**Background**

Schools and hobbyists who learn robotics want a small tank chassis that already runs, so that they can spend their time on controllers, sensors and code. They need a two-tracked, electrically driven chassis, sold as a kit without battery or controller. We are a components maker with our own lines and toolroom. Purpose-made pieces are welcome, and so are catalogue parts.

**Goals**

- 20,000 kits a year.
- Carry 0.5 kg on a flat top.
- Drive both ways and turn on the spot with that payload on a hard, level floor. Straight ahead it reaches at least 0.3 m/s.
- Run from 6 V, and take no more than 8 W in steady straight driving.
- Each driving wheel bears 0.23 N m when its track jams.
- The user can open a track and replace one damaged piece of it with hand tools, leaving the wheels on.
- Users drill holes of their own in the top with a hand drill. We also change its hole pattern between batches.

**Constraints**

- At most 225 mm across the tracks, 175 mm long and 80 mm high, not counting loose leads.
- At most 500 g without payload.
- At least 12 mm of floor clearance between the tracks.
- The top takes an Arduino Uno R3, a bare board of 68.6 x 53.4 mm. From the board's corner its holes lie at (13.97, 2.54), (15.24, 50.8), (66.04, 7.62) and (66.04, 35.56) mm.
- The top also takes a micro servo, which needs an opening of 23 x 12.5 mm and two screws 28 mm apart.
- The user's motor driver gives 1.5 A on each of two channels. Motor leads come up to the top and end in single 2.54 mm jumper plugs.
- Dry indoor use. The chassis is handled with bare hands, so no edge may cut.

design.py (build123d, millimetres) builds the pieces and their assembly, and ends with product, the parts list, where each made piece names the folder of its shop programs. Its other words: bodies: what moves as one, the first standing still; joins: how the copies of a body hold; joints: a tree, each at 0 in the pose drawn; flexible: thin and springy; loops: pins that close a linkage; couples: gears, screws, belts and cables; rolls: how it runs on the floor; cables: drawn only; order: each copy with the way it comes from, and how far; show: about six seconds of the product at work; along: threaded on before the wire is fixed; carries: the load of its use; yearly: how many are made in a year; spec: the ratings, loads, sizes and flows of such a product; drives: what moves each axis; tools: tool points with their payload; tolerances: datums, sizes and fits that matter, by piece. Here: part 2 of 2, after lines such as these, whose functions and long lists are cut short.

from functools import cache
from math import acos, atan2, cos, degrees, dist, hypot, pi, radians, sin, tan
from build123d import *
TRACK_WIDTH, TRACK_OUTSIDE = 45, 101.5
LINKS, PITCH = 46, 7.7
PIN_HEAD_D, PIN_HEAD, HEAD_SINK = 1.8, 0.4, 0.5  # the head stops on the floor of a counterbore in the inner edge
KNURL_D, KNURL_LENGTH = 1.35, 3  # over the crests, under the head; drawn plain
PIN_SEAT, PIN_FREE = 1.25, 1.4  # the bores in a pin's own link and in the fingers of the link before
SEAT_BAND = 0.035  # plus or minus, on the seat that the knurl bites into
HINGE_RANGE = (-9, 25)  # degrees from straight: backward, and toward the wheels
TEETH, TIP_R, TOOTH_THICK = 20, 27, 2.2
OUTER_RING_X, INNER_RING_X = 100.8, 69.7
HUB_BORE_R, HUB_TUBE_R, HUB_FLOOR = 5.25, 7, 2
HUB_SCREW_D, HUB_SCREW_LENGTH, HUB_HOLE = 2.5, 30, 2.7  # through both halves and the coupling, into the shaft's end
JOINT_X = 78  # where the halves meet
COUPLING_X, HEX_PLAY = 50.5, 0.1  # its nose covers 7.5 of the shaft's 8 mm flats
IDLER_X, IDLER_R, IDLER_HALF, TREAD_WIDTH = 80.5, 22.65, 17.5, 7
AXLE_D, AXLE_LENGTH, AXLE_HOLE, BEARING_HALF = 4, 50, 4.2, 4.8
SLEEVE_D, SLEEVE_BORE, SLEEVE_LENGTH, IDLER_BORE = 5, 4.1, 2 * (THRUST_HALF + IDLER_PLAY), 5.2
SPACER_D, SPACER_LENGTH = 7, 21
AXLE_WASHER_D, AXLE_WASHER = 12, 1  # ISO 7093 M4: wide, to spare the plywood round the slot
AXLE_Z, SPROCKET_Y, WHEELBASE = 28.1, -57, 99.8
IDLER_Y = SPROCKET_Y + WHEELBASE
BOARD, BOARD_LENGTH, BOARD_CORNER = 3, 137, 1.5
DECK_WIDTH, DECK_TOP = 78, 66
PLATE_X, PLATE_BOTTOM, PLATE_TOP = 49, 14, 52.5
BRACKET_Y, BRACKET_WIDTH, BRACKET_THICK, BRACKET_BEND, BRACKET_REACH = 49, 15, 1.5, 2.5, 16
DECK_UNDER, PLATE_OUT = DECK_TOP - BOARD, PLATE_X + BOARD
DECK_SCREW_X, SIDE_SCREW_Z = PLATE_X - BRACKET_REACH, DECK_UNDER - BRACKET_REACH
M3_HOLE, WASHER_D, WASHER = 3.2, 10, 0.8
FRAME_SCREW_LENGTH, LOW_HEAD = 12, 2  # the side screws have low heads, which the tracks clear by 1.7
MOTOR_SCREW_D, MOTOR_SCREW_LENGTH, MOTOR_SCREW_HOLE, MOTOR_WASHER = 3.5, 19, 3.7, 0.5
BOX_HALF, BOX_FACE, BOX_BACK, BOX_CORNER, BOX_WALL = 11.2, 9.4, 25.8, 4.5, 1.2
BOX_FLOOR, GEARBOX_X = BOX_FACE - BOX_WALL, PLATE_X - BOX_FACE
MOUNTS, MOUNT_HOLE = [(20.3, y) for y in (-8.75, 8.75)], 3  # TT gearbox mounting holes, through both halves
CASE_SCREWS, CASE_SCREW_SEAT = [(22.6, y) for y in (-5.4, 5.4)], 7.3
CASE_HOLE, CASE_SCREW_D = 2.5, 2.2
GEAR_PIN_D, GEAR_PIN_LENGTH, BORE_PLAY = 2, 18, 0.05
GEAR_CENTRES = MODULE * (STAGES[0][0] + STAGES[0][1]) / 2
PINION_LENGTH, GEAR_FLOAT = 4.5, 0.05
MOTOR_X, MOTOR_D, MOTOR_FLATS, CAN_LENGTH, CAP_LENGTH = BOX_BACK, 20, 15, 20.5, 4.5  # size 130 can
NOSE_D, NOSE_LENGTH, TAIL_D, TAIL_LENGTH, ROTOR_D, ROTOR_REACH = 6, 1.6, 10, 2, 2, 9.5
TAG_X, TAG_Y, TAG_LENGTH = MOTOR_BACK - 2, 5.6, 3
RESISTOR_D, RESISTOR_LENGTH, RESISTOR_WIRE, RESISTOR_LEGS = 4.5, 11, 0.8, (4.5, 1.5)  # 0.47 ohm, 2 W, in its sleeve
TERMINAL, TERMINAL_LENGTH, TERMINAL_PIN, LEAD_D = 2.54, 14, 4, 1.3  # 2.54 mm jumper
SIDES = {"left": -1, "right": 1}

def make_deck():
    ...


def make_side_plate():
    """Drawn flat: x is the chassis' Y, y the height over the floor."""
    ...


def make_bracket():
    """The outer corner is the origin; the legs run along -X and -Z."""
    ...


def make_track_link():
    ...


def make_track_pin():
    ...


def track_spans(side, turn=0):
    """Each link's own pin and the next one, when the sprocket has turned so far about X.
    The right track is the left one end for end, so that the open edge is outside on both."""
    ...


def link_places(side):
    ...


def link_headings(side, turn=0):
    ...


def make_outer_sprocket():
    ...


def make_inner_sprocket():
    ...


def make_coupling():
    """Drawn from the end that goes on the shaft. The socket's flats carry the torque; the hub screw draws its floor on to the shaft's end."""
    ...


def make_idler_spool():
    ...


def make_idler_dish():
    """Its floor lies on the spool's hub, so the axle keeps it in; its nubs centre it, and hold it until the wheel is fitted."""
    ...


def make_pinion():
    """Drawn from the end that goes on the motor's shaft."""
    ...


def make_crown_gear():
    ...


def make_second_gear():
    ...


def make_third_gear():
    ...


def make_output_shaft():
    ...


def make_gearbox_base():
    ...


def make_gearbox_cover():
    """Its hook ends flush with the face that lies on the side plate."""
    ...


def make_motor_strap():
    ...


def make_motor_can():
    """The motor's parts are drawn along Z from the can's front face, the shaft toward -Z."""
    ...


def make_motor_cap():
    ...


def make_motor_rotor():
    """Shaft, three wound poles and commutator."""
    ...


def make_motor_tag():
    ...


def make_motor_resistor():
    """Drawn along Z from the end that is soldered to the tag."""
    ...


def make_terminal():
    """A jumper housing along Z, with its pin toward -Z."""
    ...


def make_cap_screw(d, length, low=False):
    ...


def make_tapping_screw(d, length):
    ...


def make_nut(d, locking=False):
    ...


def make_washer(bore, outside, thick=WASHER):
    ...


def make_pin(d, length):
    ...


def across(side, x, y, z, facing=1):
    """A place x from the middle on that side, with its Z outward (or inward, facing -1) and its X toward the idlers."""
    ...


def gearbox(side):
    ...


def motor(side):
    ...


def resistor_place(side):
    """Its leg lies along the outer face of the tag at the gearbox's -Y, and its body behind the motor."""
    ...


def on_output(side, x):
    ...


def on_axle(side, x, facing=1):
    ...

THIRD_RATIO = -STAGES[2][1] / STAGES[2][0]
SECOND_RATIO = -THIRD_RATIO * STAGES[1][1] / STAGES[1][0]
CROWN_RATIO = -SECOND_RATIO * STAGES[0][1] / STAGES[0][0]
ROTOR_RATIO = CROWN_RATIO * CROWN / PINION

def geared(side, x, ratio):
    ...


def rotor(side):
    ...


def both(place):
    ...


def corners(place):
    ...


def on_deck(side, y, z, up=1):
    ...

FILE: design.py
# The leads are 150 long, and end in terminals that are parked in the deck's lead holes.
# For each lead: the foot of its terminal, the way that leans, and the lead's course from its tag or resistor to there.
# The spare length lies in a bight, beside the left plate and under the right of the deck
LEADS = {
    ("left", "red"): ((-31.3, 0.2, 67.8), (9, -7.5, 9), [
        (-28, 0, 20), (-34, 16, 19.5), (-39, 27, 22), (-41, 31, 30), (-39, 24, 36), (-37, 10, 38), (-33, 4.5, 52),
        (-33.6, 0, 64.5), (-36.5, -4, 73.5), (-36.5, -10, 80), (-32.5, -15, 85), (-25, -16, 86), (-20, -12.5, 81.5)]),
    ("left", "black"): ((-33.8, -2.4, 67.7), (6.8, -7.7, 7.5), [
        (-31, 14, 25), (-35, 31, 26), (-37, 35, 33), (-35, 28, 39), (-32.5, 6, 39), (-35, -0.5, 50),
        (-35, 1.2, 64.5), (-36, 1, 78), (-35.5, -3, 87.5), (-32.5, -9.5, 92), (-28, -15, 88), (-24.5, -14.5, 81.5)]),
    ("right", "red"): ((34.6, 0, 66), (0, 4, 12.5), [
        (30, -4, 39), (31.5, -2, 52), (28, -3, 57), (7, -4, 57.5), (1, -10, 58), (7, -16, 58.5), (28, -8, 59),
        (34.3, -2.1, 64.5), (29, -7.5, 76.5), (25, -7, 84), (26, 0, 90), (31.5, 5.5, 86)]),
    ("right", "black"): ((31.1, 1.9, 67.6), (-2.4, 9.3, 10.3), [
        (30, 10, 27), (29, 6, 38), (29.5, -0.5, 52), (26, 0, 57), (9, 0, 57.5), (3, 6, 58), (9, 12, 58.5), (27, 4, 59),
        (32.8, -2.1, 64.5), (28, -3, 72), (21.5, 0, 78.5), (20, 8, 83.5), (25, 14.5, 83)]),
}


def terminal_place(foot, lean):
    return Plane(foot, Vector(lean).cross(Vector(0, 0, 1)), lean).location


if __name__ == "__main__":
    link, track_pin = make_track_link(), make_track_pin()
    bracket, plate = make_bracket(), make_side_plate()
    outer, inner, coupling = make_outer_sprocket(), make_inner_sprocket(), make_coupling()
    spool, dish = make_idler_spool(), make_idler_dish()
    base, cover, strap = make_gearbox_base(), make_gearbox_cover(), make_motor_strap()
    pinion, crown, second, third, shaft = make_pinion(), make_crown_gear(), make_second_gear(), make_third_gear(), make_output_shaft()
    can, cap, armature, tag = make_motor_can(), make_motor_cap(), make_motor_rotor(), make_motor_tag()
    resistor, terminal = make_motor_resistor(), make_terminal()
    frame_screw, side_screw = make_cap_screw(3, FRAME_SCREW_LENGTH), make_cap_screw(3, FRAME_SCREW_LENGTH, low=True)
    frame_nut, frame_washer = make_nut(3, locking=True), make_washer(M3_HOLE, WASHER_D)
    axle, axle_lock_nut = make_cap_screw(AXLE_D, AXLE_LENGTH), make_nut(AXLE_D, locking=True)
    sleeve, spacer = make_washer(SLEEVE_BORE, SLEEVE_D, SLEEVE_LENGTH), make_washer(AXLE_HOLE, SPACER_D, SPACER_LENGTH)
    axle_washer, motor_washer = make_washer(4.3, AXLE_WASHER_D, AXLE_WASHER), make_washer(MOTOR_SCREW_HOLE, 8, MOTOR_WASHER)
    case_screw, gear_pin = make_tapping_screw(CASE_SCREW_D, 13), make_pin(GEAR_PIN_D, GEAR_PIN_LENGTH)
    hub_screw, motor_screw = make_tapping_screw(HUB_SCREW_D, HUB_SCREW_LENGTH), make_tapping_screw(MOTOR_SCREW_D, MOTOR_SCREW_LENGTH)
    bracket_in, bracket_under = PLATE_X - BRACKET_THICK, DECK_UNDER - BRACKET_THICK
    in_knuckle = Location((TRACK_WIDTH - HEAD_SINK + PIN_HEAD, 0, 0), (0, -90, 0))
    links = link_places("left") + link_places("right")
    assembly = Compound(children=[
        Location((0, 0, DECK_UNDER)) * make_deck(),  # Deck-1
        *[Plane((x, 0, 0), (0, 1, 0), (1, 0, 0)).location * plate for x in (-PLATE_OUT, PLATE_X)],  # Side plate
        *corners(lambda s, y: Location((SIDES[s] * PLATE_X, y, DECK_UNDER), (0, 0, 90 - 90 * SIDES[s])) * bracket),  # Bracket
        *corners(lambda s, y: on_deck(s, y, DECK_TOP + WASHER) * frame_screw),  # Frame screw
        *corners(lambda s, y: across(s, PLATE_OUT + WASHER, y, SIDE_SCREW_Z) * side_screw),  # Side screw
        *corners(lambda s, y: on_deck(s, y, bracket_under - WASHER, -1) * frame_nut),  # Frame nut
        *corners(lambda s, y: across(s, bracket_in - WASHER, y, SIDE_SCREW_Z, -1) * frame_nut),  # Frame nut
        *corners(lambda s, y: on_deck(s, y, DECK_TOP) * frame_washer),  # Frame washer
        *corners(lambda s, y: across(s, PLATE_OUT, y, SIDE_SCREW_Z) * frame_washer),  # Frame washer
        *corners(lambda s, y: on_deck(s, y, bracket_under, -1) * frame_washer),  # Frame washer
        *corners(lambda s, y: across(s, bracket_in, y, SIDE_SCREW_Z, -1) * frame_washer),  # Frame washer
        *both(lambda s: gearbox(s) * base),  # Gearbox base
        *both(lambda s: gearbox(s) * cover),  # Gearbox cover
        *both(lambda s: gearbox(s) * strap),  # Motor strap
        *both(lambda s: gearbox(s) * Pos(GEAR_CENTRES, 0, -BOX_FLOOR) * gear_pin),  # Gear pin
        *both(lambda s: geared(s, GEAR_CENTRES, CROWN_RATIO) * crown),  # Crown gear
        *both(lambda s: geared(s, 0, SECOND_RATIO) * second),  # Second gear
        *both(lambda s: geared(s, GEAR_CENTRES, THIRD_RATIO) * third),  # Third gear
        *both(lambda s: geared(s, 0, 1) * shaft),  # Output shaft
        *both(lambda s: rotor(s) * Pos(0, 0, PINION_LENGTH - ROTOR_REACH) * Rot(180, 0, 0) * pinion),  # Pinion
        *both(lambda s: rotor(s) * armature),  # Motor rotor
        *both(lambda s: motor(s) * can),  # Motor can
        *both(lambda s: motor(s) * cap),  # Motor cap
        *[gearbox(s) * Pos(TAG_X, y, -MOTOR_FLATS / 2) * Rot(-90, 0, 0) * tag for s in SIDES for y in (-TAG_Y, TAG_Y)],  # Motor tag
        *both(lambda s: resistor_place(s) * resistor),  # Motor resistor
        *[gearbox(s) * Pos(x, y, CASE_SCREW_SEAT) * case_screw for s in SIDES for x, y in CASE_SCREWS],  # Gearbox screw
        *[gearbox(s) * Pos(x, y, BOX_FACE + BOARD) * motor_washer for s in SIDES for x, y in MOUNTS],  # Motor washer
        *[gearbox(s) * Pos(x, y, BOX_FACE + BOARD + MOTOR_WASHER) * motor_screw for s in SIDES for x, y in MOUNTS],  # Motor screw
        *both(lambda s: on_output(s, COUPLING_X) * coupling),  # Coupling
        *both(lambda s: on_output(s, INNER_RING_X) * inner),  # Inner sprocket
        *both(lambda s: on_output(s, OUTER_RING_X) * outer),  # Outer sprocket
        *both(lambda s: on_output(s, JOINT_X + HUB_FLOOR) * hub_screw),  # Hub screw
        *both(lambda s: on_axle(s, IDLER_X) * spool),  # Idler spool
        *[on_axle(s, IDLER_X, facing) * dish for s in SIDES for facing in (1, -1)],  # Idler dish
        *both(lambda s: on_axle(s, IDLER_X + SLEEVE_LENGTH / 2) * axle),  # Axle screw
        *both(lambda s: on_axle(s, IDLER_X - SLEEVE_LENGTH / 2) * sleeve),  # Axle sleeve
        *both(lambda s: on_axle(s, PLATE_OUT + AXLE_WASHER) * spacer),  # Axle spacer
        *both(lambda s: on_axle(s, PLATE_OUT) * axle_washer),  # Axle washer
        *both(lambda s: on_axle(s, PLATE_X, -1) * axle_washer),  # Axle washer
        *both(lambda s: on_axle(s, PLATE_X - AXLE_WASHER, -1) * axle_lock_nut),  # Axle lock nut
        *[terminal_place(foot, lean) * terminal for foot, lean, _ in LEADS.values()],  # Lead terminal
        *[place * link for place in links],  # Track link
        *[place * in_knuckle * track_pin for place in links],  # Track pin
    ])


# ---------------------------------------------------------------- the product

def named(piece, side, each=1):
    """The copies of a piece on one side, which has so many."""
    first = each * list(SIDES).index(side)
    return [f"{piece}-{first + k + 1}" for k in range(each)]


def one(piece, side):
    return named(piece, side)[0]


def corner_copies(piece, side, rows):
    """The frame's screws, nuts and washers come in rows of four, two to a side."""
    first = 2 * list(SIDES).index(side)
    return [f"{piece}-{4 * row + first + k}" for row in rows for k in (1, 2)]


def link_body(side, k):
    return f"{side} link {k % LINKS + 1}"


def bodies(side):
    turning = {
        "sprocket": ["Output shaft", "Coupling", "Inner sprocket", "Outer sprocket", "Hub screw"],
        "third gear": ["Third gear"], "second gear": ["Second gear"], "crown gear": ["Crown gear"], "rotor": ["Motor rotor", "Pinion"],
    }
    chain = zip(named("Track link", side, LINKS), named("Track pin", side, LINKS))
    return {**{f"{side} {body}": [one(piece, side) for piece in pieces] for body, pieces in turning.items()},
            f"{side} idler": [one("Idler spool", side), *named("Idler dish", side, 2)],
            **{link_body(side, k): list(pair) for k, pair in enumerate(chain)}}


def joins(side):
    """The parts of a gearmotor come joined."""
    return [*[[dish, one("Idler spool", side), "press"] for dish in named("Idler dish", side, 2)],
            *[[pin, link, "press"] for pin, link in zip(named("Track pin", side, LINKS), named("Track link", side, LINKS))]]


def shaft_joints(side):
    x, pin_y = SIDES[side] * GEARBOX_X, SPROCKET_Y + GEAR_CENTRES
    shafts = {"sprocket": (x, SPROCKET_Y), "idler": (SIDES[side] * IDLER_X, IDLER_Y), "third gear": (x, pin_y),
              "second gear": (x, SPROCKET_Y), "crown gear": (x, pin_y), "rotor": (x, SPROCKET_Y + MOTOR_X)}
    return [{"name": f"{side} {name}", "type": "hinge", "on": "frame", "moves": f"{side} {name}", "at": [*at, AXLE_Z],
             "axis": [0, 1, 0] if name == "rotor" else [1, 0, 0]} for name, at in shafts.items()]


def pin_point(side, k):
    return [SIDES[side] * (TRACK_OUTSIDE - TRACK_WIDTH / 2), *track_spans(side)[k][0]]


def signed(angle):
    return (angle + 180) % 360 - 180


def track_joints(side):
    """The first knuckle lies in a seat of the sprocket; every other link hangs on the one before it."""
    heading = link_headings(side)
    joints = [{"name": f"{side} seat", "type": "hinge", "on": f"{side} sprocket", "moves": link_body(side, 0),
               "at": pin_point(side, 0), "axis": [1, 0, 0], "limp": True, "range": [-20, 20]}]
    for k in range(1, LINKS):
        bent = signed(heading[k] - heading[k - 1])
        joints.append({"name": f"{side} pin {k + 1}", "type": "hinge", "on": link_body(side, k - 1), "moves": link_body(side, k),
                       "at": pin_point(side, k), "axis": [1, 0, 0], "limp": True,
                       "range": sorted(round(SIDES[side] * end - bent) for end in HINGE_RANGE)})
    return joints


def running(side, turn):
    """The idler and every hinge of the track, when the sprocket has turned so far. The pins run on one radius round both wheels."""
    swung = [turn] + [now - drawn for now, drawn in zip(link_headings(side, turn), link_headings(side))]
    return {f"{side} idler": turn,
            **{joint["name"]: round(signed(b - a), 3) for joint, a, b in zip(track_joints(side), swung, swung[1:])}}


def couples(side):
    train = [("third gear", "sprocket", "Third gear", "Output shaft", THIRD_RATIO),
             ("second gear", "third gear", "Second gear", "Third gear", SECOND_RATIO / THIRD_RATIO),
             ("crown gear", "second gear", "Crown gear", "Second gear", CROWN_RATIO / SECOND_RATIO),
             ("rotor", "crown gear", "Pinion", "Crown gear", SIDES[side] * ROTOR_RATIO / CROWN_RATIO)]
    return [{"follows": f"{side} {follows}", "drive": f"{side} {drive}", "ratio": ratio, "between": [one(a, side), one(b, side)]}
            for follows, drive, a, b, ratio in train]


def lead(side, colour):
    """Red is soldered to the tag at the gearbox's +Y on both motors, and black to the resistor on the other tag."""
    foot, lean, course = LEADS[side, colour]
    tag = gearbox(side) * Pos(TAG_X, TAG_Y, -MOTOR_FLATS / 2 - TAG_LENGTH)
    start = tag if colour == "red" else resistor_place(side) * Pos(0, 0, RESISTOR_LENGTH + sum(RESISTOR_LEGS))
    points = [start.position, *map(Vector, course), Vector(foot) + Vector(lean).normalized() * TERMINAL_LENGTH]
    ways = [points[1] - points[0], *[b - a for a, b in zip(points, points[2:])], -Vector(lean)]
    return {"d": LEAD_D, "finish": f"{colour} plastic",
            "through": [["frame", list(point), list(way.normalized())] for point, way in zip(points, ways)]}


def put(copies, way, travel=30):
    return {"put": copies, "from": list(way), "travel": travel}


def gearmotor_copies(side):
    return [copy for piece in GEARMOTOR_PARTS for copy in named(piece, side, 2 if piece in ("Motor tag", "Gearbox screw") else 1)]


def track_order(side):
    """Each link is laid on the wheels and pinned to the one before; the last swings down from inside the loop."""
    # In the kit the links come pinned into a strip. The buyer closes it, or opens it, by one pin in the bottom run, under the side plate
    links, pins = named("Track link", side, LINKS), named("Track pin", side, LINKS)
    places, sign = link_places(side), SIDES[side]
    last = min(range(LINKS), key=lambda k: dist(track_spans(side)[k][1], (SPROCKET_Y + WHEELBASE / 2, 0)))
    first, *rest = [(last + k) % LINKS for k in range(1, LINKS)]
    lay = lambda k: put([links[k]], places[k].z_axis.direction, 10)
    pin = lambda k: put([pins[k]], (-sign, 0, 0), 50)
    inward, onward = -places[last].z_axis.direction, places[last].y_axis.direction
    closing = {"put": [links[last]], "turn": {"at": pin_point(side, last), "axis": [sign, 0, 0], "angle": 40},
               "path": [list(onward * 2.4 + inward * 2), list(inward * 10), [sign * 50, 0, 0]]}
    return [lay(first), *[step for k in rest for step in (lay(k), pin(k))], closing, pin(last), pin(first)]


def side_order(side):
    """The track is closed round its two wheels. Gearmotor, brackets and coupling go on the side plate, and then the wheels with their track."""
    out = Vector(SIDES[side], 0, 0)
    this = lambda piece, each=1: named(piece, side, each)
    outer_washer, inner_washer = ([f"Axle washer-{list(SIDES).index(side) + k}"] for k in (1, 3))
    return [
        {"group": f"{side} idler", "steps": [
            {"put": this("Idler spool")}, put(this("Idler dish", 2)[:1], out), put(this("Idler dish", 2)[1:], -out),
            put(this("Axle sleeve"), out), put(this("Axle screw"), out, 65), put(this("Axle spacer"), -out, 45), put(outer_washer, -out)]},
        {"group": f"{side} running gear", "steps": [
            {"put": this("Inner sprocket")}, put(this("Outer sprocket"), out), put([f"@{side} idler"], out, 70), *track_order(side)]},
        {"group": f"{side} side", "steps": [
            {"put": this("Side plate")}, put(gearmotor_copies(side), -out), put(this("Motor washer", 2), out), put(this("Motor screw", 2), out),
            put(this("Bracket", 2), Vector(0, 0, 1)), put(corner_copies("Frame washer", side, [1]), out),
            put(this("Side screw", 2), out), put(corner_copies("Frame washer", side, [3]), -out),
            put(corner_copies("Frame nut", side, [1]), -out), put(this("Coupling"), out),
            put([f"@{side} running gear"], out, 45), put(this("Hub screw"), out, 55), put(inner_washer, -out), put(this("Axle lock nut"), -out)]},
    ]


def deck_order(side):
    up = Vector(0, 0, 1)
    return [put([f"@{side} side"], -up, 40), put(corner_copies("Frame washer", side, [0]), up), put(corner_copies("Frame screw", side, [0]), up),
            put(corner_copies("Frame washer", side, [2]), -up, 8), put(corner_copies("Frame nut", side, [0]), -up, 8)]


def each_side(items):
    return [item for side in SIDES for item in items(side)]


SHOW_STEP, SHOW_STEPS = 90 / TEETH, 18
SHOW_TURNS = [SHOW_STEP * k for k in (*range(1, SHOW_STEPS), *range(SHOW_STEPS, -SHOW_STEPS, -1), *range(-SHOW_STEPS, 1))]

BLUE_GREY, YELLOW, WHITE = "#8ea6c2 plastic", "#f6e61e plastic", "white plastic"
GEARMOTOR = "TT gearmotor, brushed 130 motor with 48:1 gearbox, 3-9 V; at 6 V 200 rpm free, 0.08 N m and 1.5 A stalled; sleeved 0.47 ohm 2 W resistor on one tag"
GEARMOTOR_PARTS = {  # finish and grams; 29 g in all
    "Gearbox base": (YELLOW, 3.2), "Gearbox cover": (YELLOW, 3), "Gearbox screw": ("zinc steel", 0.5), "Gear pin": ("zinc steel", 0.45),
    "Pinion": (WHITE, 0.05), "Crown gear": (WHITE, 0.4), "Second gear": (WHITE, 0.9), "Third gear": (WHITE, 0.4), "Output shaft": (WHITE, 1.5),
    "Motor can": ("zinc steel", 10.5), "Motor cap": ("grey plastic", 1.3), "Motor tag": ("brass", 0.015), "Motor rotor": ("copper", 5.5),
    "Motor strap": ("clear", 0.45), "Motor resistor": ("black plastic", 0.6),
}
STALL_TORQUE = 0.07  # behind the resistor
JAM_TORQUE = 0.23
product = {
    "name": "Small tracked robot chassis",
    "yearly": 20000,
    "pieces": {
        "Deck": {"folder": "deck", "material": "plywood", "finish": "maple"},
        "Side plate": {"folder": "side_plate", "material": "plywood", "finish": "maple"},
        "Bracket": {"folder": "bracket", "material": "stainless steel 304", "finish": "stainless steel"},
        "Track link": {"folder": "track_link", "material": "acetal (POM)", "finish": "black plastic"},
        "Track pin": {"folder": "track_pin", "material": "stainless steel 304", "finish": "stainless steel"},
        "Outer sprocket": {"folder": "outer_sprocket", "material": "ABS", "finish": BLUE_GREY},
        "Inner sprocket": {"folder": "inner_sprocket", "material": "ABS", "finish": BLUE_GREY},
        "Coupling": {"folder": "coupling", "material": "zinc", "finish": "zinc"},
        "Idler spool": {"folder": "idler_spool", "material": "ABS", "finish": "black plastic"},
        "Idler dish": {"folder": "idler_dish", "material": "ABS", "finish": "#8e9fd0 plastic"},
        **{piece: {"bought": GEARMOTOR, "finish": finish, "grams": grams, "flexible": piece == "Motor strap"}
           for piece, (finish, grams) in GEARMOTOR_PARTS.items()},
        "Lead terminal": {"bought": "jumper terminal 2.54 mm, one pin, 3 A, crimped on its lead", "finish": "black plastic", "grams": 0.2},
        "Frame screw": {"bought": "ISO4762 M3x12", "finish": "stainless steel"},
        "Side screw": {"bought": "low-head socket screw DIN 7984 M3x12", "material": "stainless steel 304", "finish": "stainless steel", "grams": 0.9,
                       "threads": [{"male": True, "d": 3, "pitch": 0.5, "from": [0, 0, 0], "to": [0, 0, -FRAME_SCREW_LENGTH]}]},
        "Frame nut": {"bought": "ISO10511 M3", "finish": "stainless steel"},
        "Frame washer": {"bought": "wide washer M3, 10 x 0.8", "material": "stainless steel 304", "finish": "stainless steel", "grams": 0.45},
        "Motor screw": {"bought": f"TAPPING {MOTOR_SCREW_D}x{MOTOR_SCREW_LENGTH}", "finish": "zinc steel"},
        "Motor washer": {"bought": "washer DIN 125 M3.5, 3.7 x 8 x 0.5", "material": "steel DC01", "finish": "zinc steel", "grams": 0.15},
        "Hub screw": {"bought": f"TAPPING {HUB_SCREW_D}x{HUB_SCREW_LENGTH}", "finish": "zinc steel"},
        "Axle screw": {"bought": "ISO4762 M4x50", "finish": "blackened steel"},
        "Axle sleeve": {"bought": "brass spacer tube for M4, 4.1 x 5 x 13", "material": "brass C260", "finish": "brass", "grams": 0.7},
        "Axle spacer": {"bought": "aluminium spacer for M4, 4.2 x 7 x 21", "material": "aluminium 6061-T6", "finish": "aluminium", "grams": 1.4},
        "Axle washer": {"bought": "wide washer ISO 7093 M4, 4.3 x 12 x 1", "material": "steel DC01", "finish": "zinc steel", "grams": 0.8},
        "Axle lock nut": {"bought": "ISO10511 M4", "finish": "zinc steel"},
    },
    "bodies": {"frame": ["Deck-1"], **bodies("left"), **bodies("right")},
    "joins": each_side(joins),
    "joints": each_side(shaft_joints) + each_side(track_joints),
    "tolerances": {"Track link": {"features": [{"at": [TRACK_WIDTH - KNURL_LENGTH, 0, 0], "d": PIN_SEAT, "size": [-SEAT_BAND, SEAT_BAND]}]}},
    "loops": [{"between": [link_body(side, -1), link_body(side, 0)], "at": pin_point(side, 0), "axis": [1, 0, 0]} for side in SIDES],
    "couples": each_side(couples),
    "drives": [{"joint": f"{side} sprocket", "by": [one("Motor can", side), one("Motor rotor", side)],
                "rated": 0.03, "peak": STALL_TORQUE, "speed": 1200} for side in SIDES],
    "tools": [{"on": "Deck-1", "at": [0, 0, DECK_TOP], "payload_kg": 0.5}],
    "rolls": {"along": [0, -1, 0], "wheels": [[f"{side} sprocket", one("Outer sprocket", side)] for side in SIDES]},
    # The kit has no battery, driver or switch. The buyer adds one rail: 6 V (3 to 6.6 V, which holds a stall to 1.48 A), 3 A, through a switch and a dual H-bridge.
    # Left motor: channel A, 1.34 A stalled, by the left red and black 26 AWG leads. Right motor: channel B, by the right pair.
    # Each channel has a resettable fuse of its own, which holds 0.7 A (the rated torque) and trips from 1.4 A, so on a jammed track only with fresh cells.
    # The controller cuts a channel that draws over 1.2 A for 2 s. A 3 A fuse at the battery guards the wiring.
    # There is no brake, encoder, sensor, stop button or fan.
    "cables": [lead(side, colour) for side, colour in LEADS],
    "order": [*each_side(side_order), {"put": ["Deck-1"]}, *each_side(deck_order),
              *[put([f"Lead terminal-{k + 1}"], lean, 20) for k, (_, lean, _) in enumerate(LEADS.values())]],
    "show": [{"move": {"roll": round(TIP_R * radians(turn), 3), **running("left", turn), **running("right", turn)}, "seconds": 0.085, "steady": True}
             for turn in SHOW_TURNS],
    "carries": [{"on": ["Deck-1"], "newtons": 5}],
    # The height is left open, as the loose leads stand highest. Both motors take 8 W at their rated torque, and 16 W stalled.
    "spec": {"size": [203, 155, None], "grams": 405, "volts": 6, "watts": 8,
             "loads": [{"joint": f"{side} sprocket", "newton_metres": JAM_TORQUE} for side in SIDES]},
}
